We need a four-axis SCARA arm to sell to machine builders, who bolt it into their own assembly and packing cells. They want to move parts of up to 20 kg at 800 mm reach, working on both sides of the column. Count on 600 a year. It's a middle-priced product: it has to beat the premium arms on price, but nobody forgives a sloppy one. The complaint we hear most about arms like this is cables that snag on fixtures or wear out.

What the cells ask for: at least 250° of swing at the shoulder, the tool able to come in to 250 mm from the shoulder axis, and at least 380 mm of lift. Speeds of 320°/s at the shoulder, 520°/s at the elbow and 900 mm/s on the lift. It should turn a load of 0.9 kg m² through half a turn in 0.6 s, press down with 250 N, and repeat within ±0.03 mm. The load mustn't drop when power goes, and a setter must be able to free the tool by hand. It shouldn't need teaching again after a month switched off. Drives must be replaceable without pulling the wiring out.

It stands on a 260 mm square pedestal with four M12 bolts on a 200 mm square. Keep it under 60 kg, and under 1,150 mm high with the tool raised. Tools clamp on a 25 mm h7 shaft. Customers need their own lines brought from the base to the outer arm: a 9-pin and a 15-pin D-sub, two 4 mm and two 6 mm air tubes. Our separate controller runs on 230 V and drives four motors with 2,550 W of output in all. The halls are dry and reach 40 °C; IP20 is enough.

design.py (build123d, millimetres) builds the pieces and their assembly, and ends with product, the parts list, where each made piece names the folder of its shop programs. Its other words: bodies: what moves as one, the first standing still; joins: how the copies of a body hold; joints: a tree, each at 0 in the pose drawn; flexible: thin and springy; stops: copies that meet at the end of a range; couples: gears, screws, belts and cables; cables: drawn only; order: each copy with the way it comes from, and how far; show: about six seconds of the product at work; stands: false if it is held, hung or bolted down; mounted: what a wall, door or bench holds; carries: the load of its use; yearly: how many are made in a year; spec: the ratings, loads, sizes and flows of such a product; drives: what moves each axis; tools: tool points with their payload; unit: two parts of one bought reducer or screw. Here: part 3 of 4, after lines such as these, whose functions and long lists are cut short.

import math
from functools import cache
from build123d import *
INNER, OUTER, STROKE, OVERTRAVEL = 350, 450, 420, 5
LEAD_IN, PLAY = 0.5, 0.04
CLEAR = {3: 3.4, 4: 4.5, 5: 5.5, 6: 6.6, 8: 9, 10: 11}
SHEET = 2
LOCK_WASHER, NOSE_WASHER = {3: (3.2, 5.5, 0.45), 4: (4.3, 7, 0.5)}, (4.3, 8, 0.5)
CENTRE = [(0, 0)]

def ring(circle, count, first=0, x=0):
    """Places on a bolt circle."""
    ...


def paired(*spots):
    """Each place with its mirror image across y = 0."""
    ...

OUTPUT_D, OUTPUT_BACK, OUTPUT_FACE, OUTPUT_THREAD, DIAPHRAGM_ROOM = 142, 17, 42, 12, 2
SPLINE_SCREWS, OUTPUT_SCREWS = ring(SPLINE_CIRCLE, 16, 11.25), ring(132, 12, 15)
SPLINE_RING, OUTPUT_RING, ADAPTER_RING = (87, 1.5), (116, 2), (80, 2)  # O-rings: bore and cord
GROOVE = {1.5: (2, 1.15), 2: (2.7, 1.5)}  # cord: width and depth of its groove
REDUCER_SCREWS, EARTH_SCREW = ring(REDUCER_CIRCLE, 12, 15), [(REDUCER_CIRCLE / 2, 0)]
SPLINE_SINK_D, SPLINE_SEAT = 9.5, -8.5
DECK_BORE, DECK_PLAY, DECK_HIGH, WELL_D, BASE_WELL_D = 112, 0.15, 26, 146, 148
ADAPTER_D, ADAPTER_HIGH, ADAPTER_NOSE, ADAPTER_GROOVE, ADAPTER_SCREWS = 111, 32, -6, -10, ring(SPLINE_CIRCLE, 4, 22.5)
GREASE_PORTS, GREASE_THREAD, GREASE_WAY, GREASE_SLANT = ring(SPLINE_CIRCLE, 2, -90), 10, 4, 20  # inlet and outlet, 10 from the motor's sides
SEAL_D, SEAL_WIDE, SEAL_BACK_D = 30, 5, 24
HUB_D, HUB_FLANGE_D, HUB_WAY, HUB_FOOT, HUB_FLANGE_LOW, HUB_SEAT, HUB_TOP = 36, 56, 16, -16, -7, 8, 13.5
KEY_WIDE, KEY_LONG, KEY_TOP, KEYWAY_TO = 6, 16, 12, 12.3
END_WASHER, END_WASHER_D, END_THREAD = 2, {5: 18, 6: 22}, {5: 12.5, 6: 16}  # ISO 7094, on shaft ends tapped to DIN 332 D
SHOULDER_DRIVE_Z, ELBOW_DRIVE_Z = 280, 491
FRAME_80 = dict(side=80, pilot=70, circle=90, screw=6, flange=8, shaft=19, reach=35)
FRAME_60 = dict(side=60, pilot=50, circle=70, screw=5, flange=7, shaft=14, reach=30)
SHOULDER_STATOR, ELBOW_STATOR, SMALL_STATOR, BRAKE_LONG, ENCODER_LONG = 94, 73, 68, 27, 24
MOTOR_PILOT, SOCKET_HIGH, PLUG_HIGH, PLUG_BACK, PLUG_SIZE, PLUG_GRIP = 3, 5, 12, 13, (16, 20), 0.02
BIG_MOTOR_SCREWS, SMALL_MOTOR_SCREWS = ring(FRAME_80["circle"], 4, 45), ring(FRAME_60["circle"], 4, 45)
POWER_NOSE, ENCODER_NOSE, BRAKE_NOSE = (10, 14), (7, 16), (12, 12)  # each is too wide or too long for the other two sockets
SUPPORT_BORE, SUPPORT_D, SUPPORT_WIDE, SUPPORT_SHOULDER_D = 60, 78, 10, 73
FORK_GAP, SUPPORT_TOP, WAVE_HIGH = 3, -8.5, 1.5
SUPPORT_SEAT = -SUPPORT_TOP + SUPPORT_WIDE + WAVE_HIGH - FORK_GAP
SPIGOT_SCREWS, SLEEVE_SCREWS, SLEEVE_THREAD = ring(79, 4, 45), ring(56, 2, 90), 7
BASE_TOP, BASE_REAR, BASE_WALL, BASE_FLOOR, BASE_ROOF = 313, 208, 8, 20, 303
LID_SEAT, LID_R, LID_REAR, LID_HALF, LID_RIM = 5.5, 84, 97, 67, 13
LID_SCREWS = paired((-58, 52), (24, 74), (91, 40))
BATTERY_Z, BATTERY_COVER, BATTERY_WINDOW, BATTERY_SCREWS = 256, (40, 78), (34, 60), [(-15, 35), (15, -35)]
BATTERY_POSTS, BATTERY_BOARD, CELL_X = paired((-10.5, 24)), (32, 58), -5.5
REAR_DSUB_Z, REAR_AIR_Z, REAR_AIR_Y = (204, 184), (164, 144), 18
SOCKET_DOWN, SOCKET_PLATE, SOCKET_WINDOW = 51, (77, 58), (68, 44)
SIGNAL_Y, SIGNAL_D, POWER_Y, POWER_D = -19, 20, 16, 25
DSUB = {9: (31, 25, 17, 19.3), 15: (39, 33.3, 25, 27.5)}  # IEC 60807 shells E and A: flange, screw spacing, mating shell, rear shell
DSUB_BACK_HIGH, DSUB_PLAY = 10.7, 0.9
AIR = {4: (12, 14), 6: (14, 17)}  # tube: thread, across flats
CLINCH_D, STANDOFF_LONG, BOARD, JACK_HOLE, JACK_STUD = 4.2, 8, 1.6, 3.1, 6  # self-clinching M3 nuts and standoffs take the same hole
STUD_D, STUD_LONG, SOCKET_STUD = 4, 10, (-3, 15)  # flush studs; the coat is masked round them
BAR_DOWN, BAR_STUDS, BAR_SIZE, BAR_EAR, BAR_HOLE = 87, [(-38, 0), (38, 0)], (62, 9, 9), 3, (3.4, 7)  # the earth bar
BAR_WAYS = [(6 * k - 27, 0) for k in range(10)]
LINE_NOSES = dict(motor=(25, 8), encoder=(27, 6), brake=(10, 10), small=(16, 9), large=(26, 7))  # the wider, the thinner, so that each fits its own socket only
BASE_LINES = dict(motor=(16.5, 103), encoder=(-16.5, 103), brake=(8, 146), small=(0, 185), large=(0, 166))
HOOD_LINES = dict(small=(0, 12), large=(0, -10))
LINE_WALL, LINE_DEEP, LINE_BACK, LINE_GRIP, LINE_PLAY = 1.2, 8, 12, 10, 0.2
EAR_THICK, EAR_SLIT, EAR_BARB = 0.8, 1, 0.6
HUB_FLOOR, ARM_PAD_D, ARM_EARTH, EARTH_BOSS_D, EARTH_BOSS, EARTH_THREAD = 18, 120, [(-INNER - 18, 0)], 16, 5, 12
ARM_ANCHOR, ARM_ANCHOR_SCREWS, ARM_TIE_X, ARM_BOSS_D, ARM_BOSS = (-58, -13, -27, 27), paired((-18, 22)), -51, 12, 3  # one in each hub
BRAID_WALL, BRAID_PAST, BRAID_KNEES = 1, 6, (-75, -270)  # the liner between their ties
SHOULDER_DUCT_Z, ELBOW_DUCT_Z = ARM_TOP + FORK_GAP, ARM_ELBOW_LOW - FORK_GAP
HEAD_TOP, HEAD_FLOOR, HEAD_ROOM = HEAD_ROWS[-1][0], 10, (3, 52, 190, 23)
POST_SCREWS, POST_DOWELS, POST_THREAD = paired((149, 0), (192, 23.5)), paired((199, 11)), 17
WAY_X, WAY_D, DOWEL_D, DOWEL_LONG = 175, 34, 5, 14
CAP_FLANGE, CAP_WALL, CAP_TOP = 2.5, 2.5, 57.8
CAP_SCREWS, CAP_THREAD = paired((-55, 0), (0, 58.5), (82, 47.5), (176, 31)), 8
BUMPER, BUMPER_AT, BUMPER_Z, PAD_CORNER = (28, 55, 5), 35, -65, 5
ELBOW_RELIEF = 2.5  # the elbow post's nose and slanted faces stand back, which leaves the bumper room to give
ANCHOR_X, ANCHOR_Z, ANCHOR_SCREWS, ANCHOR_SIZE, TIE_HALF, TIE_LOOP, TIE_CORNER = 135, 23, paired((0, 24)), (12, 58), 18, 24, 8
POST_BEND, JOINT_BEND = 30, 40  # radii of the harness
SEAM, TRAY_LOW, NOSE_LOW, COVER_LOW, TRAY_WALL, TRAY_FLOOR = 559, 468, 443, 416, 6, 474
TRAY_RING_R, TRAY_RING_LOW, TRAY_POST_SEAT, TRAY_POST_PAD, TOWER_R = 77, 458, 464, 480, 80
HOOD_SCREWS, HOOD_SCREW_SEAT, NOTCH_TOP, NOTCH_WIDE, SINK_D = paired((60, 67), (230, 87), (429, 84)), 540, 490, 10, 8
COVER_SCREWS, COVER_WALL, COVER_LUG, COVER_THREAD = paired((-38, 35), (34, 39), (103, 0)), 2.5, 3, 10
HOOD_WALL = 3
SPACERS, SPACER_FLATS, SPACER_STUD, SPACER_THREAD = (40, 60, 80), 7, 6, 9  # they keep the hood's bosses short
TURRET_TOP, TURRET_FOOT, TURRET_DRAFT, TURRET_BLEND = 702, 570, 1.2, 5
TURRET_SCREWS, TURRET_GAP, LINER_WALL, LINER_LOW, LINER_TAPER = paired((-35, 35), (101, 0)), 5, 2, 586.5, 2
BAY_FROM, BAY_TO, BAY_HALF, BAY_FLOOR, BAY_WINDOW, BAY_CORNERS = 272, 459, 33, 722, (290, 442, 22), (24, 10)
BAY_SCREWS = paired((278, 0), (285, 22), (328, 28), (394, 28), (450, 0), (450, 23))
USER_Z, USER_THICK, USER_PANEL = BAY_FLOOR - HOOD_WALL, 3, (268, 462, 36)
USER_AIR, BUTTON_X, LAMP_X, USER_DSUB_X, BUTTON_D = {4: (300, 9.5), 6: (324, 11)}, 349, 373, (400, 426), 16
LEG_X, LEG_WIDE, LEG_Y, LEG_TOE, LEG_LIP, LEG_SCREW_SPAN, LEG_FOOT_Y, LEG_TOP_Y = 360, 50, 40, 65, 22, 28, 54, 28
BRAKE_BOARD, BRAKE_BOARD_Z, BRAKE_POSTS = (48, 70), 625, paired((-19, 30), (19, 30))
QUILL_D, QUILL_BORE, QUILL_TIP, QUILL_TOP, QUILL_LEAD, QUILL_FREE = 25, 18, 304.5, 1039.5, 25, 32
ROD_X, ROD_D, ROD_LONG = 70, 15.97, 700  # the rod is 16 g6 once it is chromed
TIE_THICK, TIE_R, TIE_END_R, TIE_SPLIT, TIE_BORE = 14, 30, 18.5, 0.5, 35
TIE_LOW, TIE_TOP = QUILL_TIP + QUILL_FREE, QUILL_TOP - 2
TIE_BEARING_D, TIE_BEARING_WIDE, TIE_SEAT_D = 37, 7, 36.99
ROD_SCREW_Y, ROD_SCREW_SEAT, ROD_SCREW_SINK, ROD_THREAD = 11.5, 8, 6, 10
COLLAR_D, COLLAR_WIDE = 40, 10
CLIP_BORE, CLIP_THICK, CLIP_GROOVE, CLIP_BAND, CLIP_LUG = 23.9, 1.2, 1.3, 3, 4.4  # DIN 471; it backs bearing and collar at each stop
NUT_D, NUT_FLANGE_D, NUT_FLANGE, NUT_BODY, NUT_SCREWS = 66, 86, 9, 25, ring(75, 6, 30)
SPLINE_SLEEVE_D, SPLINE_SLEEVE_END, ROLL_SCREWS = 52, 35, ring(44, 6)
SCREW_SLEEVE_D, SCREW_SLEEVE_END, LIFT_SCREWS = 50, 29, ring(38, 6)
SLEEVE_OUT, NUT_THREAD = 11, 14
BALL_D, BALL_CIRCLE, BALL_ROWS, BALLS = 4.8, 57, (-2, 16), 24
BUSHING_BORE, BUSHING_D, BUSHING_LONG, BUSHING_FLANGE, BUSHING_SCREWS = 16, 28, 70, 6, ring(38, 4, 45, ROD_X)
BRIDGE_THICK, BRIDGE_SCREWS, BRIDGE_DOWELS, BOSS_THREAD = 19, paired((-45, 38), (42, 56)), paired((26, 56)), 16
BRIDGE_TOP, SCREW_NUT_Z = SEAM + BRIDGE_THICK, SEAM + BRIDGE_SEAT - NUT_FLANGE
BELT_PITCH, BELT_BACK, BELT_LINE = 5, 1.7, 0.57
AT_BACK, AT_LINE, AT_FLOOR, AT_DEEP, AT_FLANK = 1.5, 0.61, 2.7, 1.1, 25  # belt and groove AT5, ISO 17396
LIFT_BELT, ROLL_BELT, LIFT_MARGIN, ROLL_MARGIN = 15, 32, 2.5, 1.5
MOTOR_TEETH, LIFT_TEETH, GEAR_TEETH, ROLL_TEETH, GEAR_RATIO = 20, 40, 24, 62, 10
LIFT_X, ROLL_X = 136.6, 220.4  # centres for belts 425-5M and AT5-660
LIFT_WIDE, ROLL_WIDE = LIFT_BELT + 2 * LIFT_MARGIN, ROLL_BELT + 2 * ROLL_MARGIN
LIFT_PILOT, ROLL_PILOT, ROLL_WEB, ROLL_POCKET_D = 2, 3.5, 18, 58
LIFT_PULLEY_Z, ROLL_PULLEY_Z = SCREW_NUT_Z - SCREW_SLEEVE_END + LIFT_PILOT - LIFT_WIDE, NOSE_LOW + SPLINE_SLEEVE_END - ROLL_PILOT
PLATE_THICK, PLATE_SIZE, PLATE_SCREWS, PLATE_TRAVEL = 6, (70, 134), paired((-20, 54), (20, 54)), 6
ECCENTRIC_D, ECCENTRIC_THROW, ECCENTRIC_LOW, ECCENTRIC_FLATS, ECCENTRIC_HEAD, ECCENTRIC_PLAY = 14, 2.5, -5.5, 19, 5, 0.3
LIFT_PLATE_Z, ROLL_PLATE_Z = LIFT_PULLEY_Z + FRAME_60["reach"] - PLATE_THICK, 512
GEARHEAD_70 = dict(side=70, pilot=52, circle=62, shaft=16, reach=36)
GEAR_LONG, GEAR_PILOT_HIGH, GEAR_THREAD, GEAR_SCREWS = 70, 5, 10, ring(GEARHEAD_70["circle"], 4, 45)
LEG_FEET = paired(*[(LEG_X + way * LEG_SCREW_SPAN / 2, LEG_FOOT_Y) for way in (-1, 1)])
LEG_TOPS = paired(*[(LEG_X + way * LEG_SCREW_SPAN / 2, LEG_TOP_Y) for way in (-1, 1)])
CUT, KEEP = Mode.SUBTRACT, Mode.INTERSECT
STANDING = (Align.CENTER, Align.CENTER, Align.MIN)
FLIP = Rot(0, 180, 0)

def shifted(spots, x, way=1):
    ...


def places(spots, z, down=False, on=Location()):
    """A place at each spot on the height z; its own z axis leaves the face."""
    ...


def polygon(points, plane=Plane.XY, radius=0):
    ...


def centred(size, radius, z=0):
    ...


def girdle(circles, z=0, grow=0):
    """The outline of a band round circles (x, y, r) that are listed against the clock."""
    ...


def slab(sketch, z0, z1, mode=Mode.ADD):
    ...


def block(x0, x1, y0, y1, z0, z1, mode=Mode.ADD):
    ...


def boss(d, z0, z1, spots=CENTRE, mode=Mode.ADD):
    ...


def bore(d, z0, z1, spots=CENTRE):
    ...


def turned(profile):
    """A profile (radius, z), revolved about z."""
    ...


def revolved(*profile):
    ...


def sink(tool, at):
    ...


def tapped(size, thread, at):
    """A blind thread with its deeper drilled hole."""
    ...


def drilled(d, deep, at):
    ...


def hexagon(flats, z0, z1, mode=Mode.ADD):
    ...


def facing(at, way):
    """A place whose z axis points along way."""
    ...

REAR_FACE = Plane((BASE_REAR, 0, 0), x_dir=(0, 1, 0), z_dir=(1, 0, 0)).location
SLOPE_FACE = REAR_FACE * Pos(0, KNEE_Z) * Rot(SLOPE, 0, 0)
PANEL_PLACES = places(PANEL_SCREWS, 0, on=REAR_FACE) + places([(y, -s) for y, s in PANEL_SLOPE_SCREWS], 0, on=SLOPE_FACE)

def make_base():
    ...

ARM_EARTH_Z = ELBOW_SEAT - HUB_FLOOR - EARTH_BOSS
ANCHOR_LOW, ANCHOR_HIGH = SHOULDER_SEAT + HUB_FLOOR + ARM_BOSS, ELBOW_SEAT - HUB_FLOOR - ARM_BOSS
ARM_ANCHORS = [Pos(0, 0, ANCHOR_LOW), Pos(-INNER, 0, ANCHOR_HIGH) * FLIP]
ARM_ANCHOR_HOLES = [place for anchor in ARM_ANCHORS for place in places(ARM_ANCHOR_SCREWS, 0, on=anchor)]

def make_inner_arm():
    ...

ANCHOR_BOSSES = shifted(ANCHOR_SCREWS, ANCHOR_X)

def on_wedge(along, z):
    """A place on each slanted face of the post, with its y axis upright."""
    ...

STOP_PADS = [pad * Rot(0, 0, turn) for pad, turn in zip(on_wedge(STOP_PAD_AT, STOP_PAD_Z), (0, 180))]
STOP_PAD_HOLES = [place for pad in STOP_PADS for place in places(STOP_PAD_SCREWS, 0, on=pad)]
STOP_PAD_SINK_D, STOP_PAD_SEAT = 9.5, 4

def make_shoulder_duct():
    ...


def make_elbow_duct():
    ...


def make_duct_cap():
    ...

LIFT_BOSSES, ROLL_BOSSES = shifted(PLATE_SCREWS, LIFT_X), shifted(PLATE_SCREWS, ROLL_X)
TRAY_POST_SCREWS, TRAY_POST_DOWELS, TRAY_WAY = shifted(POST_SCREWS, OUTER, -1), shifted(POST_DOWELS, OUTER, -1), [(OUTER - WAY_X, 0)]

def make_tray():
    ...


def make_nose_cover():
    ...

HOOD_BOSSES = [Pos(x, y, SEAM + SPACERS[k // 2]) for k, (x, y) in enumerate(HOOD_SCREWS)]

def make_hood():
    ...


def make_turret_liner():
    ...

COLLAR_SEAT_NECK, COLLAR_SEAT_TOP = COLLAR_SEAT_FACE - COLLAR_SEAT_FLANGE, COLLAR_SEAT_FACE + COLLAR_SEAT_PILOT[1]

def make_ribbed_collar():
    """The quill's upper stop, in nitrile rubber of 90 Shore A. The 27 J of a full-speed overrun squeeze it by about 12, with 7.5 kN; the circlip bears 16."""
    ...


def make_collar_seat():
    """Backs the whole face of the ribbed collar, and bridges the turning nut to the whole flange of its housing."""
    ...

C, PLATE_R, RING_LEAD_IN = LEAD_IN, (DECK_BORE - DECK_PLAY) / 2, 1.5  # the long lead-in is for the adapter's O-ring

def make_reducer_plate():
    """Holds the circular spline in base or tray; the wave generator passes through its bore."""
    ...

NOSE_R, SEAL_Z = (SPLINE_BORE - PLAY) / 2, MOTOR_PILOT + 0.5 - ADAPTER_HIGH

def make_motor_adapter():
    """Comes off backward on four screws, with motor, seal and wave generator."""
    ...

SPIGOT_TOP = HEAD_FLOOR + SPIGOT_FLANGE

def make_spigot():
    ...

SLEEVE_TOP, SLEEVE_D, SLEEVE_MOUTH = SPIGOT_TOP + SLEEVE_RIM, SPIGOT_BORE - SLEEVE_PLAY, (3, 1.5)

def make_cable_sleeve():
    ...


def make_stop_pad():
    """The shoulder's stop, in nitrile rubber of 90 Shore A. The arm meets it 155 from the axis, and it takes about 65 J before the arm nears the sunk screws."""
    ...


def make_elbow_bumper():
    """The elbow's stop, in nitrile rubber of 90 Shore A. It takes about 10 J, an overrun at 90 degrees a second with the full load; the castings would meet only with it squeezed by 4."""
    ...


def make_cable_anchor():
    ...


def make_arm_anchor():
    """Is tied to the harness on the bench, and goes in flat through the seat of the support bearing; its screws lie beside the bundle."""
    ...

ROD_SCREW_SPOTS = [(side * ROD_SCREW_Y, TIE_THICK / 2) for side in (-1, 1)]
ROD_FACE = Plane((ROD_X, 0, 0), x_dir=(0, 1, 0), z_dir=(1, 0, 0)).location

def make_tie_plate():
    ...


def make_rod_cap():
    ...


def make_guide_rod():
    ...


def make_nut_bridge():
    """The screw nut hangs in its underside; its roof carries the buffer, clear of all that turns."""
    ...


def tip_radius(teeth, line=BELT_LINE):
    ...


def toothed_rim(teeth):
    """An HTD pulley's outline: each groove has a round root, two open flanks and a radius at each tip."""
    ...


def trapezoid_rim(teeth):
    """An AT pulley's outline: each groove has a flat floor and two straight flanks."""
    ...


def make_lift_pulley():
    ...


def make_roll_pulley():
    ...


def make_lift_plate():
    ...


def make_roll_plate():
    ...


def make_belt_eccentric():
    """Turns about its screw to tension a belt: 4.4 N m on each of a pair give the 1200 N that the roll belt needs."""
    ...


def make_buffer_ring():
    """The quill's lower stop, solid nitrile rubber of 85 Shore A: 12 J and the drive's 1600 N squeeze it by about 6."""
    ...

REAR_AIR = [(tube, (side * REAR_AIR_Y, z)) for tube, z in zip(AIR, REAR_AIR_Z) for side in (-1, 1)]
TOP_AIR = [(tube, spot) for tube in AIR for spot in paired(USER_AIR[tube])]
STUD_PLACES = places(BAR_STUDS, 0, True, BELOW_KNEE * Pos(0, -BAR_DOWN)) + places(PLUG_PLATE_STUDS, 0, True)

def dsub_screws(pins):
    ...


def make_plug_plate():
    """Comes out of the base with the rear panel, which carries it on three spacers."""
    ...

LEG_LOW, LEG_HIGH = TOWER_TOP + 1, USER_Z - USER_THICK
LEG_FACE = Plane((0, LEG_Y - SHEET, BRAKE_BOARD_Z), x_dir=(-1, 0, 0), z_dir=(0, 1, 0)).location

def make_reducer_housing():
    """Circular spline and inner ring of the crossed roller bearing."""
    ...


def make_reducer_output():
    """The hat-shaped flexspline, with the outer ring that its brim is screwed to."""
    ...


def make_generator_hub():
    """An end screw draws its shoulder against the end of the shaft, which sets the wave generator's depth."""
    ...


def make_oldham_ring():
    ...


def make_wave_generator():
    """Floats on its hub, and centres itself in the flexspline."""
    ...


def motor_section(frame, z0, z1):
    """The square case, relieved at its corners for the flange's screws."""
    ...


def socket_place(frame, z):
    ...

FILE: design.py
def plug_nose(size, grip=0):
    """One corner is cut, as a key."""
    x, y = size[0] / 2 + grip, size[1] / 2 + grip
    return polygon([(-x, -y), (x, -y), (x, y - 3), (x - 3, y), (-x, y)])


def motor_socket(frame, z, nose):
    place = socket_place(frame, z)
    extrude(place * centred(PLUG_SIZE, 2), SOCKET_HIGH + 6, dir=(-1, 0, 0))
    extrude(place * plug_nose(nose), SOCKET_HIGH, dir=(-1, 0, 0), mode=CUT)


def motor_plug(nose):
    with BuildPart() as plug:
        slab(centred(PLUG_SIZE, 2), 0, PLUG_HIGH)
        slab(plug_nose(nose, PLUG_GRIP), -SOCKET_HIGH, 0)
    return plug.part


def line_socket(name):
    """Snaps into its window from behind, by an ear on each long side; z = 0 is the sheet's face toward the plug."""
    wide, thick = [size + 2 * LINE_WALL for size in LINE_NOSES[name]]
    inner = thick / 2 + EAR_SLIT
    outer, root = inner + EAR_THICK, LINE_DEEP - 1.5
    ear = [(thick / 2, root), (inner, root), (inner, 0.5 - SHEET), (outer, 0.5 - SHEET), (outer, 0), (outer + EAR_BARB, 0), (outer, 3), (outer, LINE_DEEP), (thick / 2, LINE_DEEP)]
    with BuildPart() as socket:
        slab(centred((wide, thick), 0), -LINE_BACK, LINE_DEEP)
        slab(centred((wide, 2 * outer + 3), 0), -SHEET - 1.5, -SHEET)
        for side in (-1, 1):
            extrude(polygon([(side * y, z) for y, z in ear][::side], Plane.YZ), 4, both=True)
        slab(plug_nose(LINE_NOSES[name]), 0, LINE_DEEP, CUT)
    return socket.part


def line_plug(name):
    with BuildPart() as plug:
        slab(centred([size + 2 * LINE_WALL for size in LINE_NOSES[name]], 1), LINE_DEEP, LINE_DEEP + LINE_GRIP)
        slab(plug_nose(LINE_NOSES[name], PLUG_GRIP), 0, LINE_DEEP)
    return plug.part


def stator(frame, long):
    with BuildPart() as case:
        motor_section(frame, -long, -frame["flange"])
        slab(centred((frame["side"],) * 2, frame["flange"] - 1), -frame["flange"], 0)
        boss(frame["pilot"] - PLAY, 0, MOTOR_PILOT)
        bore(CLEAR[frame["screw"]], -frame["flange"], 0, ring(frame["circle"], 4, 45))
        bore(frame["shaft"] + 0.06, -long, MOTOR_PILOT)
        bore(0.55 * frame["side"] + 1, 14 - long, -14)
        motor_socket(frame, PLUG_BACK - long, POWER_NOSE)
    return case.part


def key_shape(frame, low, top):
    """A parallel key, DIN 6885 A, from the radius low to top."""
    wide = KEY_WIDE if frame is FRAME_80 else 5
    with BuildSketch(Plane.YZ.offset(low)) as sketch:
        with Locations((0, frame["reach"] - 2 - KEY_LONG / 2)):
            SlotOverall(KEY_LONG, wide, rotation=90)
    return dict(to_extrude=sketch.sketch, amount=top - low, dir=(1, 0, 0))


def make_key():
    with BuildPart() as key:
        extrude(**key_shape(FRAME_80, KEY_TOP - KEY_WIDE, KEY_TOP))
    return key.part


def rotor(frame, long, brake=0):
    """Shaft, magnets, the brake's disc and the encoder's disc."""
    with BuildPart() as shaft:
        boss(frame["shaft"], -long - brake - 10, frame["reach"])
        chamfer(shaft.edges().sort_by(Axis.Z)[-1], C)
        boss(0.55 * frame["side"], 14.1 - long, -14.1)
        boss(32, -long - brake - 12, -long - brake - 10)
        tapped(frame["screw"], END_THREAD[frame["screw"]], places(CENTRE, frame["reach"]))
        if brake:
            boss(42, -long - 10, -long - 6)
            extrude(**key_shape(frame, 4, 9))
        else:
            extrude(**key_shape(frame, KEY_TOP - KEY_WIDE, KEY_TOP), mode=CUT)
    return shaft.part


def make_motor_brake():
    with BuildPart() as brake:
        motor_section(FRAME_60, -SMALL_STATOR - BRAKE_LONG, -SMALL_STATOR)
        bore(FRAME_60["shaft"] + 1, -SMALL_STATOR - BRAKE_LONG, -SMALL_STATOR)
        bore(43, -SMALL_STATOR - 10.2, -SMALL_STATOR - 5.8)
        motor_socket(FRAME_60, -SMALL_STATOR - PLUG_BACK, BRAKE_NOSE)
    return brake.part


def encoder(frame, long):
    with BuildPart() as cap:
        boss(frame["side"] - 5, -long - ENCODER_LONG, -long)
        fillet(cap.edges().sort_by(Axis.Z)[0], 3)
        bore(36, -long - 16, -long)
        motor_socket(frame, -long - ENCODER_LONG / 2, ENCODER_NOSE)
    return cap.part


def keyed_bore(shaft, z0, z1):
    """With the keyway of DIN 6885 for a key of 5."""
    bore(shaft, z0, z1)
    block(0, shaft / 2 + 2.3, -2.5, 2.5, z0, z1, CUT)


def make_gearhead_housing():
    """A 70 mm planetary head with a flange for the 60 frame; z = 0 is its output face."""
    with BuildPart() as housing:
        boss(GEARHEAD_70["side"], 25 - GEAR_LONG, 0)
        slab(centred((FRAME_60["side"],) * 2, 6), -GEAR_LONG, 25 - GEAR_LONG)
        boss(GEARHEAD_70["pilot"] - PLAY, 0, GEAR_PILOT_HIGH)
        bore(FRAME_60["pilot"], -GEAR_LONG, MOTOR_PILOT + 0.5 - GEAR_LONG)
        bore(GEARHEAD_70["shaft"] + 0.06, -GEAR_LONG, GEAR_PILOT_HIGH)
        bore(26.1, -GEAR_LONG, -12)
        bore(40.1, -35, -12)
        tapped(5, GEAR_THREAD, places(GEAR_SCREWS, 0) + places(SMALL_MOTOR_SCREWS, -GEAR_LONG, True))
    return housing.part


def make_gearhead_input():
    with BuildPart() as sun:
        boss(26, 5 - GEAR_LONG, -34.9)
        boss(40, -34.9, -30)
        keyed_bore(FRAME_60["shaft"], 5 - GEAR_LONG, FRAME_60["reach"] + 1 - GEAR_LONG)
    return sun.part


def make_gearhead_output():
    r = GEARHEAD_70["shaft"] / 2
    with BuildPart() as carrier:
        boss(2 * r, -12.1, GEARHEAD_70["reach"])
        chamfer(carrier.edges().sort_by(Axis.Z)[-1], C)
        boss(40, -29.8, -12.1)
        extrude(**key_shape(GEARHEAD_70, r - 3, r + 2))
    return carrier.part


SMALL_PULLEYS, PULLEY_SET_LONG = [(FRAME_60["shaft"], LIFT_WIDE), (GEARHEAD_70["shaft"], ROLL_WIDE)], 5
PULLEY_SETS = [facing((0, shaft / 2 + PULLEY_SET_LONG, wide / 2), (0, 1, 0)) for shaft, wide in SMALL_PULLEYS]


def small_pulley(k, rim, flange_d, flange):
    shaft, wide = SMALL_PULLEYS[k]
    with BuildPart() as pulley:
        slab(rim, 0, wide)
        boss(flange_d, 0, flange)
        boss(flange_d, wide - flange, wide)
        keyed_bore(shaft, 0, wide)
        drilled(4, 12, [PULLEY_SETS[k] * Pos(0, 0, 5)])
    return pulley.part


def belt(teeth, centres, wide, line, back):  # drawn without its teeth
    wheels = [(x, 0, tip_radius(count, line)) for x, count in zip((0, centres), teeth)]
    with BuildPart() as band:
        slab(girdle(wheels, grow=back), 0, wide)
        slab(girdle(wheels), 0, wide, CUT)
    return band.part


def raceways():
    with Locations(*[(0, 0, z) for z in BALL_ROWS]):
        Torus(BALL_CIRCLE / 2, BALL_D / 2 + 0.02, mode=CUT)


def make_nut_housing():
    """The flanged outer ring of a rotary nut; z = 0 is its mounting face."""
    with BuildPart() as housing:
        boss(NUT_FLANGE_D - PLAY / 2, -NUT_FLANGE, 0)
        boss(NUT_D - PLAY / 2, 0, NUT_BODY)
        chamfer(housing.edges().sort_by(Axis.Z)[-1], C)
        bore(BALL_CIRCLE + 2.4, -NUT_FLANGE, NUT_BODY)
        raceways()
        bore(CLEAR[5], -NUT_FLANGE, 0, NUT_SCREWS)
    return housing.part


def make_ball_row():
    """One of a rotary nut's two rows of angular contact balls, in its cage."""
    with BuildPart() as row:
        turned([(BALL_CIRCLE / 2 + r, z) for r, z in ((-0.5, -3), (0.5, -3), (0.5, 3), (-0.5, 3))])
        with PolarLocations(BALL_CIRCLE / 2, BALLS, 180 / BALLS):
            Sphere(BALL_D / 2, rotation=(0, 90, 0))
    return row.part


def nut_sleeve(d, end, size, screws):
    with BuildPart() as sleeve:
        boss(d - PLAY / 2, -SLEEVE_OUT, end)
        boss(BALL_CIRCLE - 2.4, 2 - NUT_FLANGE, NUT_BODY - 3)
        raceways()
        bore(QUILL_D + PLAY, -SLEEVE_OUT, end)
        tapped(size, NUT_THREAD, places(screws, end))
    return sleeve.part


CLIPS = places(CENTRE, TIE_LOW + TIE_THICK - TIE_BEARING_WIDE, True) + places(CENTRE, TIE_TOP - TIE_THICK + TIE_BEARING_WIDE)


def make_quill():
    """The ball screw spline's shaft: one helical groove, and three straight ones that run out at both ends. Its end is 25 h7, with a flat."""
    turns, r, tracks = 27, QUILL_D / 2, ring(QUILL_D + 1.6, 3, 0)
    first = QUILL_TOP - turns * QUILL_LEAD
    with BuildPart() as groove:
        with BuildSketch(Plane.XZ):
            with Locations((r + 0.9, 0)):
                Circle(2.1)
        sweep(path=Edge.make_helix(QUILL_LEAD, QUILL_LEAD, r + 0.9), is_frenet=True)
    with BuildPart() as turn:
        boss(QUILL_D, 0, QUILL_LEAD)
        sink(groove.part, [Pos(0, 0, 5 + k * QUILL_LEAD) * Rot(0, 0, 30) for k in (-1, 0)])
        bore(3.4, 0, QUILL_LEAD, tracks)
        bore(QUILL_BORE, 0, QUILL_LEAD)
    with BuildPart() as quill:
        boss(QUILL_D, QUILL_TIP, first)
        chamfer(quill.edges().sort_by(Axis.Z)[0], C)
        bore(QUILL_BORE, QUILL_TIP, first)
        bore(3.4, QUILL_TIP, first, tracks)
        block(-r, 1 - r, -r, r, QUILL_TIP + 10, QUILL_TIP + 20, CUT)
        with Locations(*[(0, 0, first + k * QUILL_LEAD) for k in range(turns)]):
            add(turn.part)
        sink(revolved((r - C, 0), (r + C, 0), (r + C, -2 * C)), places(CENTRE, QUILL_TOP))
        sink(revolved((CLIP_BORE / 2, 0), (r + 1, 0), (r + 1, CLIP_GROOVE), (CLIP_BORE / 2, CLIP_GROOVE)), CLIPS)
    return quill.part


def make_rod_bushing():
    """LMK16L; z = 0 is its flange's face."""
    with BuildPart() as bushing:
        slab(centred((37, 37), 3), -BUSHING_FLANGE, 0)
        boss(BUSHING_D - PLAY / 2, 0, BUSHING_LONG - BUSHING_FLANGE)
        bore(BUSHING_BORE, -BUSHING_FLANGE, BUSHING_LONG)
        bore(CLEAR[4], -BUSHING_FLANGE, 0, shifted(BUSHING_SCREWS, -ROD_X))
    return bushing.part


COLLAR_SCREW = facing((-16.2, -4, COLLAR_WIDE / 2), (0, -1, 0))


def make_stop_collar():
    """A slit collar with a nose for the bearing's inner ring."""
    with BuildPart() as collar:
        boss(COLLAR_D, 0.5, COLLAR_WIDE)
        boss(28.4, 0, 0.5)
        bore(QUILL_D, 0, COLLAR_WIDE)
        block(-COLLAR_D, 0, -0.6, 0.6, 0, COLLAR_WIDE, CUT)
        sink(revolved((0, 14), (0, -20), (1.5, -20), (1.5, -4), (1.7, -4), (1.7, 0), (3, 0), (3, 14)), [COLLAR_SCREW])
    return collar.part


def annulus(bore_d, outside, high):
    with BuildPart() as part:
        boss(outside, 0, high)
        bore(bore_d, 0, high)
    return part.part


SUPPORT_BALL, SUPPORT_RING = 5.5, 3.2


def support_ring(inner):
    """A ring of the 6812; its balls are drawn as one hoop on the inner ring."""
    with BuildPart() as part:
        boss(SUPPORT_BORE + 2 * SUPPORT_RING if inner else SUPPORT_D, 0, SUPPORT_WIDE)
        bore(SUPPORT_BORE if inner else SUPPORT_D - 2 * SUPPORT_RING, 0, SUPPORT_WIDE)
        with Locations((0, 0, SUPPORT_WIDE / 2)):
            Torus((SUPPORT_BORE + SUPPORT_D) / 4, SUPPORT_BALL / 2 + (0 if inner else 0.02), mode=Mode.ADD if inner else CUT)
    return part.part


def make_quill_circlip():
    r, lugs = CLIP_BORE / 2, paired((-13.7, 3.6))
    with BuildPart() as clip:
        boss(CLIP_BORE + 2 * CLIP_BAND - 1, 0, CLIP_THICK, [(0.5, 0)])
        boss(CLIP_LUG, 0, CLIP_THICK, lugs)
        bore(CLIP_BORE, 0, CLIP_THICK)
        block(-2 * r, 0, -1.2, 1.2, 0, CLIP_THICK, CUT)
        bore(2, 0, CLIP_THICK, lugs)
    return clip.part


def o_ring(bore_d, cord):
    with BuildPart() as part:
        Torus((bore_d + cord) / 2, cord / 2)
    return part.part


NIPPLE_THREAD = 5.5


def make_grease_nipple():
    """DIN 71412 A; z = 0 is the shoulder under its hexagon."""
    with BuildPart() as nipple:
        turned([(0, -NIPPLE_THREAD), (3, -NIPPLE_THREAD), (3, 3), (2.3, 4.5), (2.3, 6), (3.25, 7.3), (3.25, 8), (2.2, 10), (0, 10)])
        hexagon(7, 0, 3)
        bore(2, -NIPPLE_THREAD, 8)
    return nipple.part


def make_shaft_seal():
    r = FRAME_80["shaft"] / 2
    with BuildPart() as seal:
        turned([(r + 1, 0), (SEAL_D / 2, 0), (SEAL_D / 2, SEAL_WIDE), (SEAL_D / 2 - 1.5, SEAL_WIDE), (SEAL_D / 2 - 1.5, 1.5), (r + 2, 1.5), (r + 2, 4.5), (r, 4.5), (r, 3.5)])
    return seal.part


TIE_INSIDE, BUNDLE_Z = TIE_HALF - 0.6, (SHEET + TIE_LOOP) / 2
ARM_RUN = list(zip(BRAID_KNEES, (ANCHOR_LOW + BUNDLE_Z, ANCHOR_HIGH - BUNDLE_Z)))


def make_harness_liner():
    """A braided sleeve, as the two ties in the inner arm flatten and stretch it."""
    (_, low), (_, high) = ARM_RUN
    start, wide, thick = ARM_TIE_X + BRAID_PAST, 2 * TIE_INSIDE, TIE_LOOP - SHEET
    with BuildPart() as braid:
        with BuildLine(Plane.XZ):
            FilletPolyline((start, low), *ARM_RUN, (-INNER - start, high), radius=JOINT_BEND)
        with BuildSketch(Plane.YZ.offset(start)):
            with Locations((0, low)):
                RectangleRounded(wide, thick, TIE_CORNER)
                RectangleRounded(wide - 2 * BRAID_WALL, thick - 2 * BRAID_WALL, TIE_CORNER - BRAID_WALL, mode=CUT)
        sweep()
    return braid.part


def make_cable_tie():
    with BuildPart() as tie:
        for grow, mode in ((1.2, Mode.ADD), (0, CUT)):
            half = TIE_INSIDE + grow
            with BuildSketch(Plane.YZ) as loop:
                Polygon((-half, -grow), (half, -grow), (half, TIE_LOOP + grow), (-half, TIE_LOOP + grow), align=None)
                fillet(loop.vertices().group_by(Axis.Y)[-1], TIE_CORNER + grow)
            extrude(amount=2.4, both=True, mode=mode)
    return tie.part


EARTH_WASHER, STUD_WASHER, STUD_LUG, LUG_BARREL = 0.7, 0.5, 0.8, (8, 0, 10)


def make_earth_lug():
    with BuildPart() as lug:
        slab(girdle([(0, 0, 5.5), (10, 0, 2.5)]), 0, 1)
        block(9, 17, -2.5, 2.5, 0, 4.5)
        bore(6.4, 0, 1)
    return lug.part


def make_stud_lug():
    """A ring terminal whose barrel stands upright."""
    x, _, high = LUG_BARREL
    with BuildPart() as lug:
        slab(girdle([(0, 0, 4), (x, 0, 2)]), 0, STUD_LUG)
        boss(3.8, 0, high, [(x, 0)])
        bore(4.3, 0, STUD_LUG)
    return lug.part


def make_earth_bar():
    """Each way takes one wire, under a screw of its own; the screws face down the slope."""
    long, wide, high = BAR_SIZE
    with BuildPart() as bar:
        slab(centred((long, wide), 0), 0, high)
        slab(girdle([(x, y, wide / 2) for x, y in BAR_STUDS]), 0, BAR_EAR)
        bore(CLEAR[4], 0, BAR_EAR, BAR_STUDS)
        bore(BAR_HOLE[0], high - BAR_HOLE[1], high, BAR_WAYS)
        heads = [facing((x, -wide / 2, high - 4), (0, -1, 0)) for x, _ in BAR_WAYS]
        with Locations(*heads):
            Cylinder(2.5, 2, align=STANDING)
        with Locations(*[head * Pos(0, 0, 2) for head in heads]):
            Box(0.8, 5, 2, mode=CUT)
    return bar.part


def make_earth_stud():
    with BuildPart() as stud:
        boss(STUD_D, 0, STUD_LONG)
        chamfer(stud.edges().sort_by(Axis.Z)[-1], 0.45)
    return stud.part


def dsub(pins):
    """A D-sub socket; z = 0 is the panel's face."""
    flange, _, shell, back = DSUB[pins]
    with BuildPart() as socket:
        slab(centred((flange, 12.5), 1), 0, 1)
        slab(polygon([(0.7 - shell / 2, -4), (shell / 2 - 0.7, -4), (shell / 2 + 0.6, 4), (-shell / 2 - 0.6, 4)], radius=2), 1, 7)
        slab(centred((back, DSUB_BACK_HIGH), 1.5), -12, 0)
        bore(JACK_HOLE, 0, 1, dsub_screws(pins))
        bore(1.1, 3, 7, [((k - (pins - 1) / 2) * 1.385, 1.42 * (-1) ** k) for k in range(pins)])
    return socket.part


def make_jack_screw():
    with BuildPart() as jack:
        hexagon(4.8, 0, 5)
        boss(3, -JACK_STUD, 0)
        bore(2.4, 1, 5)
    return jack.part


FITTING_IN, CONNECTOR_IN, SWITCH_IN = 17, 14, 24


def air_fitting(tube):
    thread, flats = AIR[tube]
    with BuildPart() as fitting:
        hexagon(flats, 0, 4)
        boss(thread - 1, 4, 10)
        boss(tube + 5, 10, 14)
        boss(thread, -12, 0)
        boss(tube + 5, -FITTING_IN, -12)
        bore(tube, -FITTING_IN, 14)
    return fitting.part


def panel_nut(thread, flats, high=4):
    with BuildPart() as nut:
        hexagon(flats, 0, high)
        bore(thread, 0, high)
    return nut.part


def make_clinch_nut():
    with BuildPart() as nut:
        boss(6.3, 0, 1.5)
        boss(CLINCH_D, -0.9, 0)
        bore(3, -0.9, 1.5)
    return nut.part


def round_connector(d, flats, pins):
    with BuildPart() as connector:
        hexagon(flats, 0, 4)
        boss(d, -CONNECTOR_IN, 14)
        bore(d - 4, 5, 14)
        block(-1, 1, d / 2 - 3.2, d / 2 - 1.5, 5, 14)
        boss(1, 5, 12, ring(d - 9, pins - pins // 3) + ring(d / 2 - 5, pins // 3))
    return connector.part


def panel_light(high, round_off):
    """The brake button or the lamp, for a hole of 16."""
    with BuildPart() as part:
        boss(BUTTON_D + 3, 0, 3)
        boss(BUTTON_D, -SWITCH_IN, 0)
        boss(BUTTON_D - 1, 3, high)
        fillet(part.edges().sort_by(Axis.Z)[-1], round_off)
    return part.part


CELL_D, CELL_LONG, CELL_PIP, CELL_Z = 17, 50.5, 1.5, 10.5  # ER17505, size A
HOLDER_SIZE = (CELL_D + 2.5, CELL_LONG + 6.5)


def make_cell():
    with BuildPart() as cell:
        boss(CELL_D, -CELL_LONG / 2, CELL_LONG / 2 - CELL_PIP)
        boss(5, CELL_LONG / 2 - CELL_PIP, CELL_LONG / 2)
    return cell.part


def make_cell_holder():
    """Polarised: the plus contact lies in a slot that only the cell's pip enters, so a reversed cell doesn't go in."""
    with BuildPart() as holder:
        slab(centred(HOLDER_SIZE, 0), 0, CELL_Z + 3)
        with Locations(Pos(0, CELL_PIP / 2, CELL_Z) * Rot(90, 0, 0)):
            Cylinder(CELL_D / 2, CELL_LONG - CELL_PIP, mode=CUT)
        block(-3, 3, -CELL_LONG / 2, 0, CELL_Z - 3, CELL_Z + 3, CUT)
    return holder.part


@cache
def screw(kind, size, long):
    """A socket screw: "cap" (ISO 4762), "button" (ISO 7380), "flat" (ISO 10642) or "set" (ISO 4026)."""
    r, tip = size / 2, min(0.12 * size, 0.6)
    key = {3: 2.5, 4: 3, 5: 4, 6: 5, 8: 6, 10: 8}[size] * (1 if kind == "cap" else 0.62 if kind == "set" else 0.8)
    cap, button = {3: 2.75, 4: 3.5, 5: 4.25, 6: 5, 8: 6.5, 10: 8}[size], 0.95 * size
    head = {"cap": [(r, 0), (cap, 0), (cap, 0.9 * size), (0.9 * cap, size)], "set": [(r, 0)], "flat": [(r, -0.62 * size), (1.12 * size, 0)],
            "button": [(r, 0), (button, 0), (button, 0.08 * size), (0.8 * button, 0.35 * size), (0.48 * button, 0.55 * size)]}[kind]
    top = head[-1][1]
    with BuildPart() as part:
        turned([(0, -long), (r - tip, -long), (r, tip - long), *head, (0, top)])
        hexagon(key, top - 0.45 * size, top, CUT)
    return part.part


def spacer(long):
    """z = 0 is the shoulder under its stud."""
    with BuildPart() as part:
        hexagon(SPACER_FLATS, -long, 0)
        boss(4, 0, SPACER_STUD)
        tapped(4, SPACER_THREAD, places(CENTRE, -long, True))
    return part.part


def make_dowel():
    with BuildPart() as dowel:
        boss(DOWEL_D, 0, DOWEL_LONG)
        chamfer(dowel.edges().filter_by(GeomType.CIRCLE), C)
    return dowel.part


# ---------------------------------------------------------------- places

QUILL_X = -INNER - OUTER
FORE = Pos(QUILL_X, 0, 0)
DRIVES = [Pos(0, 0, SHOULDER_DRIVE_Z), Pos(-INNER, 0, ELBOW_DRIVE_Z) * FLIP]
MOTORS = [drive * Pos(0, 0, -ADAPTER_HIGH) for drive in DRIVES]
DUCTS = [Pos(0, 0, SHOULDER_DUCT_Z), Pos(-INNER, 0, ELBOW_DUCT_Z) * FLIP]
GEARHEAD = FORE * Pos(ROLL_X, 0, ROLL_PLATE_Z + PLATE_THICK) * Rot(0, 0, 90) * FLIP
SMALL_MOTORS = [FORE * Pos(LIFT_X, 0, LIFT_PLATE_Z + PLATE_THICK) * Rot(0, 0, -90) * FLIP, GEARHEAD * Pos(0, 0, -GEAR_LONG)]
MOTOR_PULLEYS = [FORE * Pos(x, 0, z) * Rot(0, 0, turn) for x, z, turn in ((LIFT_X, LIFT_PULLEY_Z, 90), (ROLL_X, ROLL_PULLEY_Z, -90))]
SCREW_NUT, SPLINE_NUT = FORE * Pos(0, 0, SCREW_NUT_Z) * FLIP, FORE * Pos(0, 0, NOSE_LOW)
TIES = [FORE * Pos(0, 0, TIE_LOW), FORE * Pos(0, 0, TIE_TOP) * Rot(180, 0, 0)]
COLLARS = [tie * Pos(0, 0, TIE_THICK) for tie in TIES]
PLUGS = [motor * socket_place(FRAME_80, z) for motor, long in zip(MOTORS, (SHOULDER_STATOR, ELBOW_STATOR)) for z in (PLUG_BACK - long, -long - ENCODER_LONG / 2)]
PLUGS += [motor * socket_place(FRAME_60, -SMALL_STATOR - z) for motor in SMALL_MOTORS for z in (-PLUG_BACK, BRAKE_LONG + ENCODER_LONG / 2, PLUG_BACK)]
PLUG_LOTS = {"Motor plug": (0, 2, 4, 7), "Encoder plug": (1, 3, 5, 8), "Brake plug": (6, 9)}
EARTHS = [drive * Pos(*EARTH_SCREW[0], -DECK_HIGH) * Rot(180, 0, turn) for drive, turn in zip(DRIVES, (60, 0))] + [Pos(*ARM_EARTH[0], ARM_EARTH_Z) * Rot(180, 0, -60)]
LIFT_SHAFT_END = SMALL_MOTORS[0] * Pos(0, 0, FRAME_60["reach"])
PLATE_TOPS = [places(spots, z + PLATE_THICK, on=FORE) for spots, z in ((LIFT_BOSSES, LIFT_PLATE_Z), (ROLL_BOSSES, ROLL_PLATE_Z))]
SLOT_SCREWS = [place for tops in PLATE_TOPS for place in tops[:2]]
ECCENTRIC_SCREWS = [place * Rot(0, 0, turn) for tops in PLATE_TOPS for place, turn in zip(tops[2:], (180, 0))]
LID_SEATS, PANEL_SEATS = places(LID_SCREWS, LID_SEAT - SHEET, True), [place * Pos(0, 0, SHEET) for place in PANEL_PLACES]
LIP_SEATS, LEG_SEATS = places(LEG_TOPS, LEG_HIGH - SHEET, True, FORE), places(LEG_FEET, LEG_LOW + SHEET, on=FORE)
NOSE_SEATS = places(COVER_SCREWS, NOSE_LOW - COVER_LUG, True, FORE)
REAR_OUT, USER_TOP = REAR_FACE * Pos(0, 0, SHEET), FORE * Pos(0, 0, USER_Z)
BATTERY, SOCKETS = REAR_OUT * Pos(0, BATTERY_Z), SLOPE_FACE * Pos(0, -SOCKET_DOWN, SHEET)
BATTERY_CARD = BATTERY * Pos(0, 0, SHEET - STANDOFF_LONG) * FLIP
SIGNAL, POWER = SOCKETS * Pos(SIGNAL_Y, 0, SHEET), SOCKETS * Pos(POWER_Y, 0, SHEET)
STUDS = [SOCKETS * Pos(*SOCKET_STUD) * FLIP * Rot(0, 0, -90)] + [REAR_FACE * place for place in STUD_PLACES]  # on the inner faces
EARTH_STUDS, PLATE_STUDS = STUDS[:3], STUDS[3:]
EARTH_BAR = SLOPE_FACE * Pos(0, -BAR_DOWN, -STUD_WASHER) * FLIP
PLUG_FACE = REAR_FACE * Pos(0, 0, -SPACERS[2] - SHEET)
DSUBS = {pins: [REAR_OUT * Pos(0, z), USER_TOP * Pos(x, 0) * Rot(0, 0, 90)] for pins, z, x in zip(DSUB, REAR_DSUB_Z, USER_DSUB_X)}
FITTINGS = {tube: [face * Pos(*spot) for face, spots in ((REAR_OUT, REAR_AIR), (USER_TOP, TOP_AIR)) for size, spot in spots if size == tube] for tube in AIR}
BUTTON, LAMP = USER_TOP * Pos(BUTTON_X, 0), USER_TOP * Pos(LAMP_X, 0)
LEGS = [FORE * Pos(LEG_X, 0) * Rot(0, 0, turn) for turn in (180, 0)]
BRAKE_CARD = LEGS[0] * LEG_FACE * Pos(0, 0, STANDOFF_LONG)
LINES = {name: places([at], 0, True, PLUG_FACE) + places([HOOD_LINES[name]] if name in HOOD_LINES else [], SHEET, on=LEGS[1] * LEG_FACE) for name, at in BASE_LINES.items()}
BRAKE_PLUGS = dict(supply=(0, -28), lift=(15, -14), roll=(15, 4), button=(-7, 28), lamp=(7, 28))
BATTERY_PLUG = (12, -8)


def put(shape, at):
    return [place * shape for place in at]


def on_both(frames, spots, z, down=False):
    return [place for frame in frames for place in places(spots, z, down, frame)]


def behind(fittings):
    """Where their nuts sit: two on the rear panel, two on the user panel."""
    return [place * Pos(0, 0, -4 - thick) for place, thick in zip(fittings, (SHEET, SHEET, USER_THICK, USER_THICK))]


if __name__ == "__main__":
    housing, output, nut_housing = make_reducer_housing(), make_reducer_output(), make_nut_housing()
    hub, oldham, generator = make_generator_hub(), make_oldham_ring(), make_wave_generator()
    stud_nuts = [stud * Pos(0, 0, z) for stud, z in zip(STUDS, [STUD_WASHER + STUD_LUG] + [STUD_WASHER + BAR_EAR] * 2 + [SPACERS[2] + SHEET] * 3)]
    dowels = places(POST_DOWELS, BASE_TOP - DOWEL_LONG / 2) + places(TRAY_POST_DOWELS, TRAY_POST_SEAT - DOWEL_LONG / 2, on=FORE) + places(BRIDGE_DOWELS, SEAM - DOWEL_LONG / 2, on=FORE)
    standoffs = places(BATTERY_POSTS, SHEET, True, BATTERY) + places(BRAKE_POSTS, 0, on=LEGS[0] * LEG_FACE)
    assembly = Compound(children=[
        Location() * make_base(),  # Base-1
        Location() * make_inner_arm(),  # Inner arm-1
        FORE * make_tray(),  # Tray-1
        DUCTS[0] * make_shoulder_duct(),  # Shoulder duct-1
        DUCTS[1] * make_elbow_duct(),  # Elbow duct-1
        *put(make_duct_cap(), DUCTS),  # Duct cap
        *put(screw("flat", 3, 8), on_both(DUCTS, CAP_SCREWS, HEAD_TOP + CAP_FLANGE)),  # Cap screw
        FORE * make_hood(),  # Hood-1

        *put(annulus(4, 5, -8), [FORE * place * FLIP for place in HOOD_BOSSES]),  # Hood insert
        *put(spacer(SPACERS[0]), [FORE * place for place in HOOD_BOSSES[:2]]),  # Short spacer
        *put(spacer(SPACERS[1]), [FORE * place for place in HOOD_BOSSES[2:4]]),  # Middle spacer
        *put(spacer(SPACERS[2]), [FORE * place for place in HOOD_BOSSES[4:]] + on_both(PLATE_STUDS, CENTRE, SPACERS[2])),  # Long spacer
        *put(screw("cap", 4, 25), places(HOOD_SCREWS, HOOD_SCREW_SEAT, True, FORE)),  # Hood screw
        *put(screw("button", 3, 6), places(BAY_SCREWS, BAY_FLOOR, on=FORE)),  # Bay screw
        FORE * make_turret_liner(),  # Turret liner-1
        *put(annulus(3, 4, -5), places(TURRET_SCREWS, TURRET_TOP - HOOD_WALL, on=FORE)),  # Liner insert
        *put(screw("button", 3, 6), places(TURRET_SCREWS, TURRET_TOP - 1.2, on=FORE)),  # Liner screw
        FORE * make_nose_cover(),  # Nose cover-1
        *put(annulus(*NOSE_WASHER), NOSE_SEATS),  # Nose spring washer
        *put(screw("cap", 4, 10), on_both(NOSE_SEATS, CENTRE, NOSE_WASHER[2])),  # Nose screw
        FORE * make_ribbed_collar(),  # Ribbed collar-1
        FORE * make_collar_seat(),  # Collar seat-1
        *put(screw("cap", 5, 25), places(NUT_SCREWS, COLLAR_SEAT_NECK, True, FORE)),  # Seat screw
        *put(make_reducer_plate(), DRIVES),  # Reducer plate
        *put(make_motor_adapter(), DRIVES),  # Motor adapter
        *put(screw("cap", 5, 30), on_both(MOTORS, ADAPTER_SCREWS, 0, True)),  # Adapter screw
        *put(make_shaft_seal(), on_both(DRIVES, CENTRE, SEAL_Z)),  # Shaft seal
        *put(o_ring(*ADAPTER_RING), on_both(DRIVES, CENTRE, ADAPTER_GROOVE)),  # Adapter O-ring
        MOTORS[0] * stator(FRAME_80, SHOULDER_STATOR),  # Shoulder stator-1
        MOTORS[0] * rotor(FRAME_80, SHOULDER_STATOR),  # Shoulder rotor-1
        MOTORS[0] * encoder(FRAME_80, SHOULDER_STATOR),  # Shoulder encoder-1
        MOTORS[1] * stator(FRAME_80, ELBOW_STATOR),  # Elbow stator-1
        MOTORS[1] * rotor(FRAME_80, ELBOW_STATOR),  # Elbow rotor-1
        MOTORS[1] * encoder(FRAME_80, ELBOW_STATOR),  # Elbow encoder-1
        *put(screw("cap", 6, 20), on_both(MOTORS, BIG_MOTOR_SCREWS, -FRAME_80["flange"], True)),  # Motor screw
        *put(make_key(), MOTORS),  # Motor key
        *put(annulus(CLEAR[6], END_WASHER_D[6], END_WASHER), on_both(DRIVES, CENTRE, HUB_SEAT)),  # Hub washer
        *put(screw("cap", 6, 20), on_both(DRIVES, CENTRE, HUB_SEAT + END_WASHER)),  # Hub screw
        DRIVES[0] * hub,  # Shoulder generator hub-1
        DRIVES[0] * oldham,  # Shoulder Oldham ring-1
        DRIVES[0] * generator,  # Shoulder wave generator-1
        DRIVES[0] * housing,  # Shoulder circular spline-1
        DRIVES[0] * output,  # Shoulder flexspline-1
        DRIVES[1] * hub,  # Elbow generator hub-1
        DRIVES[1] * oldham,  # Elbow Oldham ring-1
        DRIVES[1] * generator,  # Elbow wave generator-1
        DRIVES[1] * housing,  # Elbow circular spline-1
        DRIVES[1] * output,  # Elbow flexspline-1
        *put(o_ring(*SPLINE_RING), on_both(DRIVES, CENTRE, GROOVE[SPLINE_RING[1]][1] / 2)),  # Spline O-ring
        *put(o_ring(*OUTPUT_RING), on_both(DRIVES, CENTRE, OUTPUT_FACE - GROOVE[OUTPUT_RING[1]][1] / 2)),  # Output O-ring
        *put(screw("cap", 6, 20), on_both(DRIVES, REDUCER_SCREWS, 0)),  # Reducer screw
        *put(screw("cap", 5, 20), on_both(DRIVES, SPLINE_SCREWS, SPLINE_SEAT, True)),  # Spline screw
        *put(screw("cap", 5, 35), on_both(DRIVES, OUTPUT_SCREWS, OUTPUT_BACK, True)),  # Output screw
        *put(make_grease_nipple(), on_both(MOTORS, GREASE_PORTS[:1], 0, True)),  # Grease nipple
        *put(screw("set", 6, 8), on_both(MOTORS, GREASE_PORTS[1:], 0, True)),  # Grease plug
        *put(annulus(71, SUPPORT_D - 0.5, WAVE_HIGH), on_both(DUCTS, CENTRE, -FORK_GAP - SUPPORT_SEAT)),  # Wave washer
        *put(support_ring(True), on_both(DUCTS, CENTRE, SUPPORT_TOP - SUPPORT_WIDE)),  # Support inner ring
        *put(support_ring(False), on_both(DUCTS, CENTRE, SUPPORT_TOP - SUPPORT_WIDE)),  # Support outer ring
        *put(make_spigot(), DUCTS),  # Spigot
        *put(annulus(5.3, 10, 1), on_both(DUCTS, SPIGOT_SCREWS, SPIGOT_TOP)),  # Spigot washer
        *put(screw("cap", 5, 14), on_both(DUCTS, SPIGOT_SCREWS, SPIGOT_TOP + 1)),  # Spigot screw
        *put(make_cable_sleeve(), DUCTS),  # Cable sleeve
        *put(screw("button", 3, 8), on_both(DUCTS, SLEEVE_SCREWS, SLEEVE_TOP)),  # Sleeve screw
        *put(make_dowel(), dowels),  # Dowel
        *put(annulus(8.4, 16, 1.6), places(POST_SCREWS, BASE_ROOF, True)),  # Post washer
        *put(screw("cap", 8, 25), places(POST_SCREWS, BASE_ROOF - 1.6, True)),  # Shoulder post screw
        *put(screw("cap", 8, 30), places(TRAY_POST_SCREWS, TRAY_POST_PAD, on=FORE)),  # Elbow post screw
        *put(make_stop_pad(), [DUCTS[0] * pad for pad in STOP_PADS]),  # Stop pad
        *put(annulus(4.3, 9, 0.8), on_both([DUCTS[0] * hole for hole in STOP_PAD_HOLES], CENTRE, STOP_PAD_SEAT)),  # Pad washer
        *put(screw("cap", 4, 10), on_both([DUCTS[0] * hole for hole in STOP_PAD_HOLES], CENTRE, STOP_PAD_SEAT + 0.8)),  # Pad screw
        *put(make_elbow_bumper(), [DUCTS[1] * pad * Pos(0, 0, -ELBOW_RELIEF) for pad in on_wedge(BUMPER_AT, BUMPER_Z)]),  # Elbow bumper
        *put(make_cable_anchor(), on_both(DUCTS, [(ANCHOR_X, 0)], ANCHOR_Z)),  # Cable anchor
        *put(screw("button", 4, 8), on_both(DUCTS, ANCHOR_BOSSES, ANCHOR_Z + SHEET) + on_both(ARM_ANCHOR_HOLES, CENTRE, SHEET)),  # Anchor screw
        *put(make_arm_anchor(), ARM_ANCHORS),  # Arm anchor
        *put(make_cable_tie(), on_both(DUCTS, [(ANCHOR_X, 0)], ANCHOR_Z) + on_both(ARM_ANCHORS, [(ARM_TIE_X, 0)], 0)),  # Cable tie
        Location() * make_harness_liner(),  # Harness liner-1
        *put(annulus(6.4, 11, EARTH_WASHER), EARTHS),  # Earth washer
        *put(make_earth_lug(), on_both(EARTHS, CENTRE, EARTH_WASHER)),  # Earth lug
        *put(screw("cap", 6, 12), on_both(EARTHS, CENTRE, EARTH_WASHER + 1)),  # Earth screw
        *put(make_earth_stud(), on_both(EARTH_STUDS, CENTRE, -SHEET)),  # Earth stud
        *put(annulus(4.3, 8, STUD_WASHER), EARTH_STUDS),  # Stud washer
        EARTH_STUDS[0] * Pos(0, 0, STUD_WASHER) * make_stud_lug(),  # Stud lug-1
        EARTH_BAR * make_earth_bar(),  # Earth bar-1
        *put(make_earth_stud(), on_both(PLATE_STUDS, CENTRE, -SHEET)),  # Plate stud
        *put(Rot(0, 0, 30) * panel_nut(STUD_D, 7, 3.2), stud_nuts),  # Stud nut
        PLUG_FACE * make_plug_plate(),  # Plug plate-1
        *put(line_socket("motor"), LINES["motor"]),  # Motor line socket
        *put(line_plug("motor"), LINES["motor"]),  # Motor line plug
        *put(line_socket("encoder"), LINES["encoder"]),  # Encoder line socket
        *put(line_plug("encoder"), LINES["encoder"]),  # Encoder line plug
        *put(line_socket("brake"), LINES["brake"]),  # Brake line socket
        *put(line_plug("brake"), LINES["brake"]),  # Brake line plug
        *put(line_socket("small"), LINES["small"]),  # Small line socket
        *put(line_plug("small"), LINES["small"]),  # Small line plug
        *put(line_socket("large"), LINES["large"]),  # Large line socket
        *put(line_plug("large"), LINES["large"]),  # Large line plug
        FORE * make_quill(),  # Quill-1
        SPLINE_NUT * nut_housing,  # Spline nut housing-1
        SPLINE_NUT * nut_sleeve(SPLINE_SLEEVE_D, SPLINE_SLEEVE_END, 5, ROLL_SCREWS),  # Spline nut-1
        SCREW_NUT * nut_housing,  # Screw nut housing-1
        SCREW_NUT * nut_sleeve(SCREW_SLEEVE_D, SCREW_SLEEVE_END, 6, LIFT_SCREWS),  # Screw nut-1
        *put(make_ball_row(), [nut * Pos(0, 0, z) for nut in (SPLINE_NUT, SCREW_NUT) for z in BALL_ROWS]),  # Nut bearing row
        *put(screw("cap", 5, 20), places(NUT_SCREWS, 0, on=SCREW_NUT)),  # Nut screw
        FORE * Pos(0, 0, SEAM) * make_nut_bridge(),  # Nut bridge-1
        *put(screw("cap", 6, 30), places(BRIDGE_SCREWS, BRIDGE_TOP, on=FORE)),  # Bridge screw
        FORE * make_buffer_ring(),  # Buffer ring-1
        FORE * Pos(0, 0, LIFT_PULLEY_Z) * make_lift_pulley(),  # Lift pulley-1
        *put(screw("cap", 6, 30), places(LIFT_SCREWS, LIFT_PULLEY_Z, True, FORE)),  # Lift pulley screw
        FORE * Pos(0, 0, ROLL_PULLEY_Z) * make_roll_pulley(),  # Roll pulley-1
        *put(screw("cap", 5, 25), places(ROLL_SCREWS, ROLL_PULLEY_Z + ROLL_WEB, on=FORE)),  # Roll pulley screw
        FORE * Pos(0, 0, LIFT_PULLEY_Z + LIFT_MARGIN) * belt((LIFT_TEETH, MOTOR_TEETH), LIFT_X, LIFT_BELT, BELT_LINE, BELT_BACK),  # Lift belt-1
        FORE * Pos(0, 0, ROLL_PULLEY_Z + ROLL_MARGIN) * belt((ROLL_TEETH, GEAR_TEETH), ROLL_X, ROLL_BELT, AT_LINE, AT_BACK),  # Roll belt-1
        MOTOR_PULLEYS[0] * small_pulley(0, toothed_rim(MOTOR_TEETH), 36, 1.5),  # Motor pulley-1
        MOTOR_PULLEYS[1] * small_pulley(1, trapezoid_rim(GEAR_TEETH), 42, 1),  # Gearhead pulley-1
        *put(screw("set", 4, PULLEY_SET_LONG), [pulley * place for pulley, place in zip(MOTOR_PULLEYS, PULLEY_SETS)]),  # Pulley set screw
        LIFT_SHAFT_END * annulus(CLEAR[5], END_WASHER_D[5], END_WASHER),  # Pulley washer-1
        LIFT_SHAFT_END * Pos(0, 0, END_WASHER) * screw("cap", 5, 12),  # Pulley end screw-1
        FORE * Pos(LIFT_X, 0, LIFT_PLATE_Z) * make_lift_plate(),  # Lift plate-1
        FORE * Pos(ROLL_X, 0, ROLL_PLATE_Z) * make_roll_plate(),  # Roll plate-1
        *put(annulus(6.4, 12, 1.6), SLOT_SCREWS),  # Plate washer
        *put(screw("cap", 6, 20), on_both(SLOT_SCREWS, CENTRE, 1.6)),  # Plate screw
        *put(make_belt_eccentric(), on_both(ECCENTRIC_SCREWS, [(0, -ECCENTRIC_THROW)], 0)),  # Belt eccentric
        *put(screw("cap", 6, 25), on_both(ECCENTRIC_SCREWS, CENTRE, ECCENTRIC_HEAD)),  # Eccentric screw
        *put(stator(FRAME_60, SMALL_STATOR), SMALL_MOTORS),  # Quill motor stator
        *put(rotor(FRAME_60, SMALL_STATOR, BRAKE_LONG), SMALL_MOTORS),  # Quill motor rotor
        *put(make_motor_brake(), SMALL_MOTORS),  # Quill motor brake
        *put(encoder(FRAME_60, SMALL_STATOR + BRAKE_LONG), SMALL_MOTORS),  # Quill motor encoder
        *put(screw("cap", 5, 12), places(SMALL_MOTOR_SCREWS, -FRAME_60["flange"], True, SMALL_MOTORS[0])),  # Lift motor screw
        *put(screw("cap", 5, 14), places(SMALL_MOTOR_SCREWS, -FRAME_60["flange"], True, SMALL_MOTORS[1])),  # Roll motor screw
        GEARHEAD * make_gearhead_housing(),  # Gearhead housing-1
        GEARHEAD * make_gearhead_input(),  # Gearhead input-1
        GEARHEAD * make_gearhead_output(),  # Gearhead output-1
        *put(screw("button", 5, 14), places(GEAR_SCREWS, PLATE_THICK, on=GEARHEAD)),  # Gearhead screw
        *put(motor_plug(POWER_NOSE), [PLUGS[k] for k in PLUG_LOTS["Motor plug"]]),  # Motor plug
        *put(motor_plug(ENCODER_NOSE), [PLUGS[k] for k in PLUG_LOTS["Encoder plug"]]),  # Encoder plug
        *put(motor_plug(BRAKE_NOSE), [PLUGS[k] for k in PLUG_LOTS["Brake plug"]]),  # Brake plug
        FORE * Pos(ROD_X, 0, NOSE_LOW) * make_rod_bushing(),  # Rod bushing-1
        *put(screw("cap", 4, 14), places(BUSHING_SCREWS, NOSE_LOW - BUSHING_FLANGE, True, FORE)),  # Bushing screw
        FORE * Pos(ROD_X, 0, (TIE_LOW + TIE_TOP - ROD_LONG) / 2) * make_guide_rod(),  # Guide rod-1
        *put(make_tie_plate(), TIES),  # Tie plate
        *put(make_rod_cap(), TIES),  # Rod cap
        *put(screw("cap", 3, 16), on_both([tie * ROD_FACE for tie in TIES], ROD_SCREW_SPOTS, ROD_SCREW_SEAT)),  # Rod screw
        *put(annulus(QUILL_D, 28.8, TIE_BEARING_WIDE), on_both(TIES, CENTRE, TIE_THICK - TIE_BEARING_WIDE)),  # Tie inner ring
        *put(annulus(29.3, TIE_BEARING_D, TIE_BEARING_WIDE), on_both(TIES, CENTRE, TIE_THICK - TIE_BEARING_WIDE)),  # Tie outer ring
        *put(make_quill_circlip(), [FORE * place for place in CLIPS]),  # Quill circlip
        *put(make_stop_collar(), COLLARS),  # Stop collar
        *put(screw("cap", 3, 12), [collar * COLLAR_SCREW for collar in COLLARS]),  # Collar screw
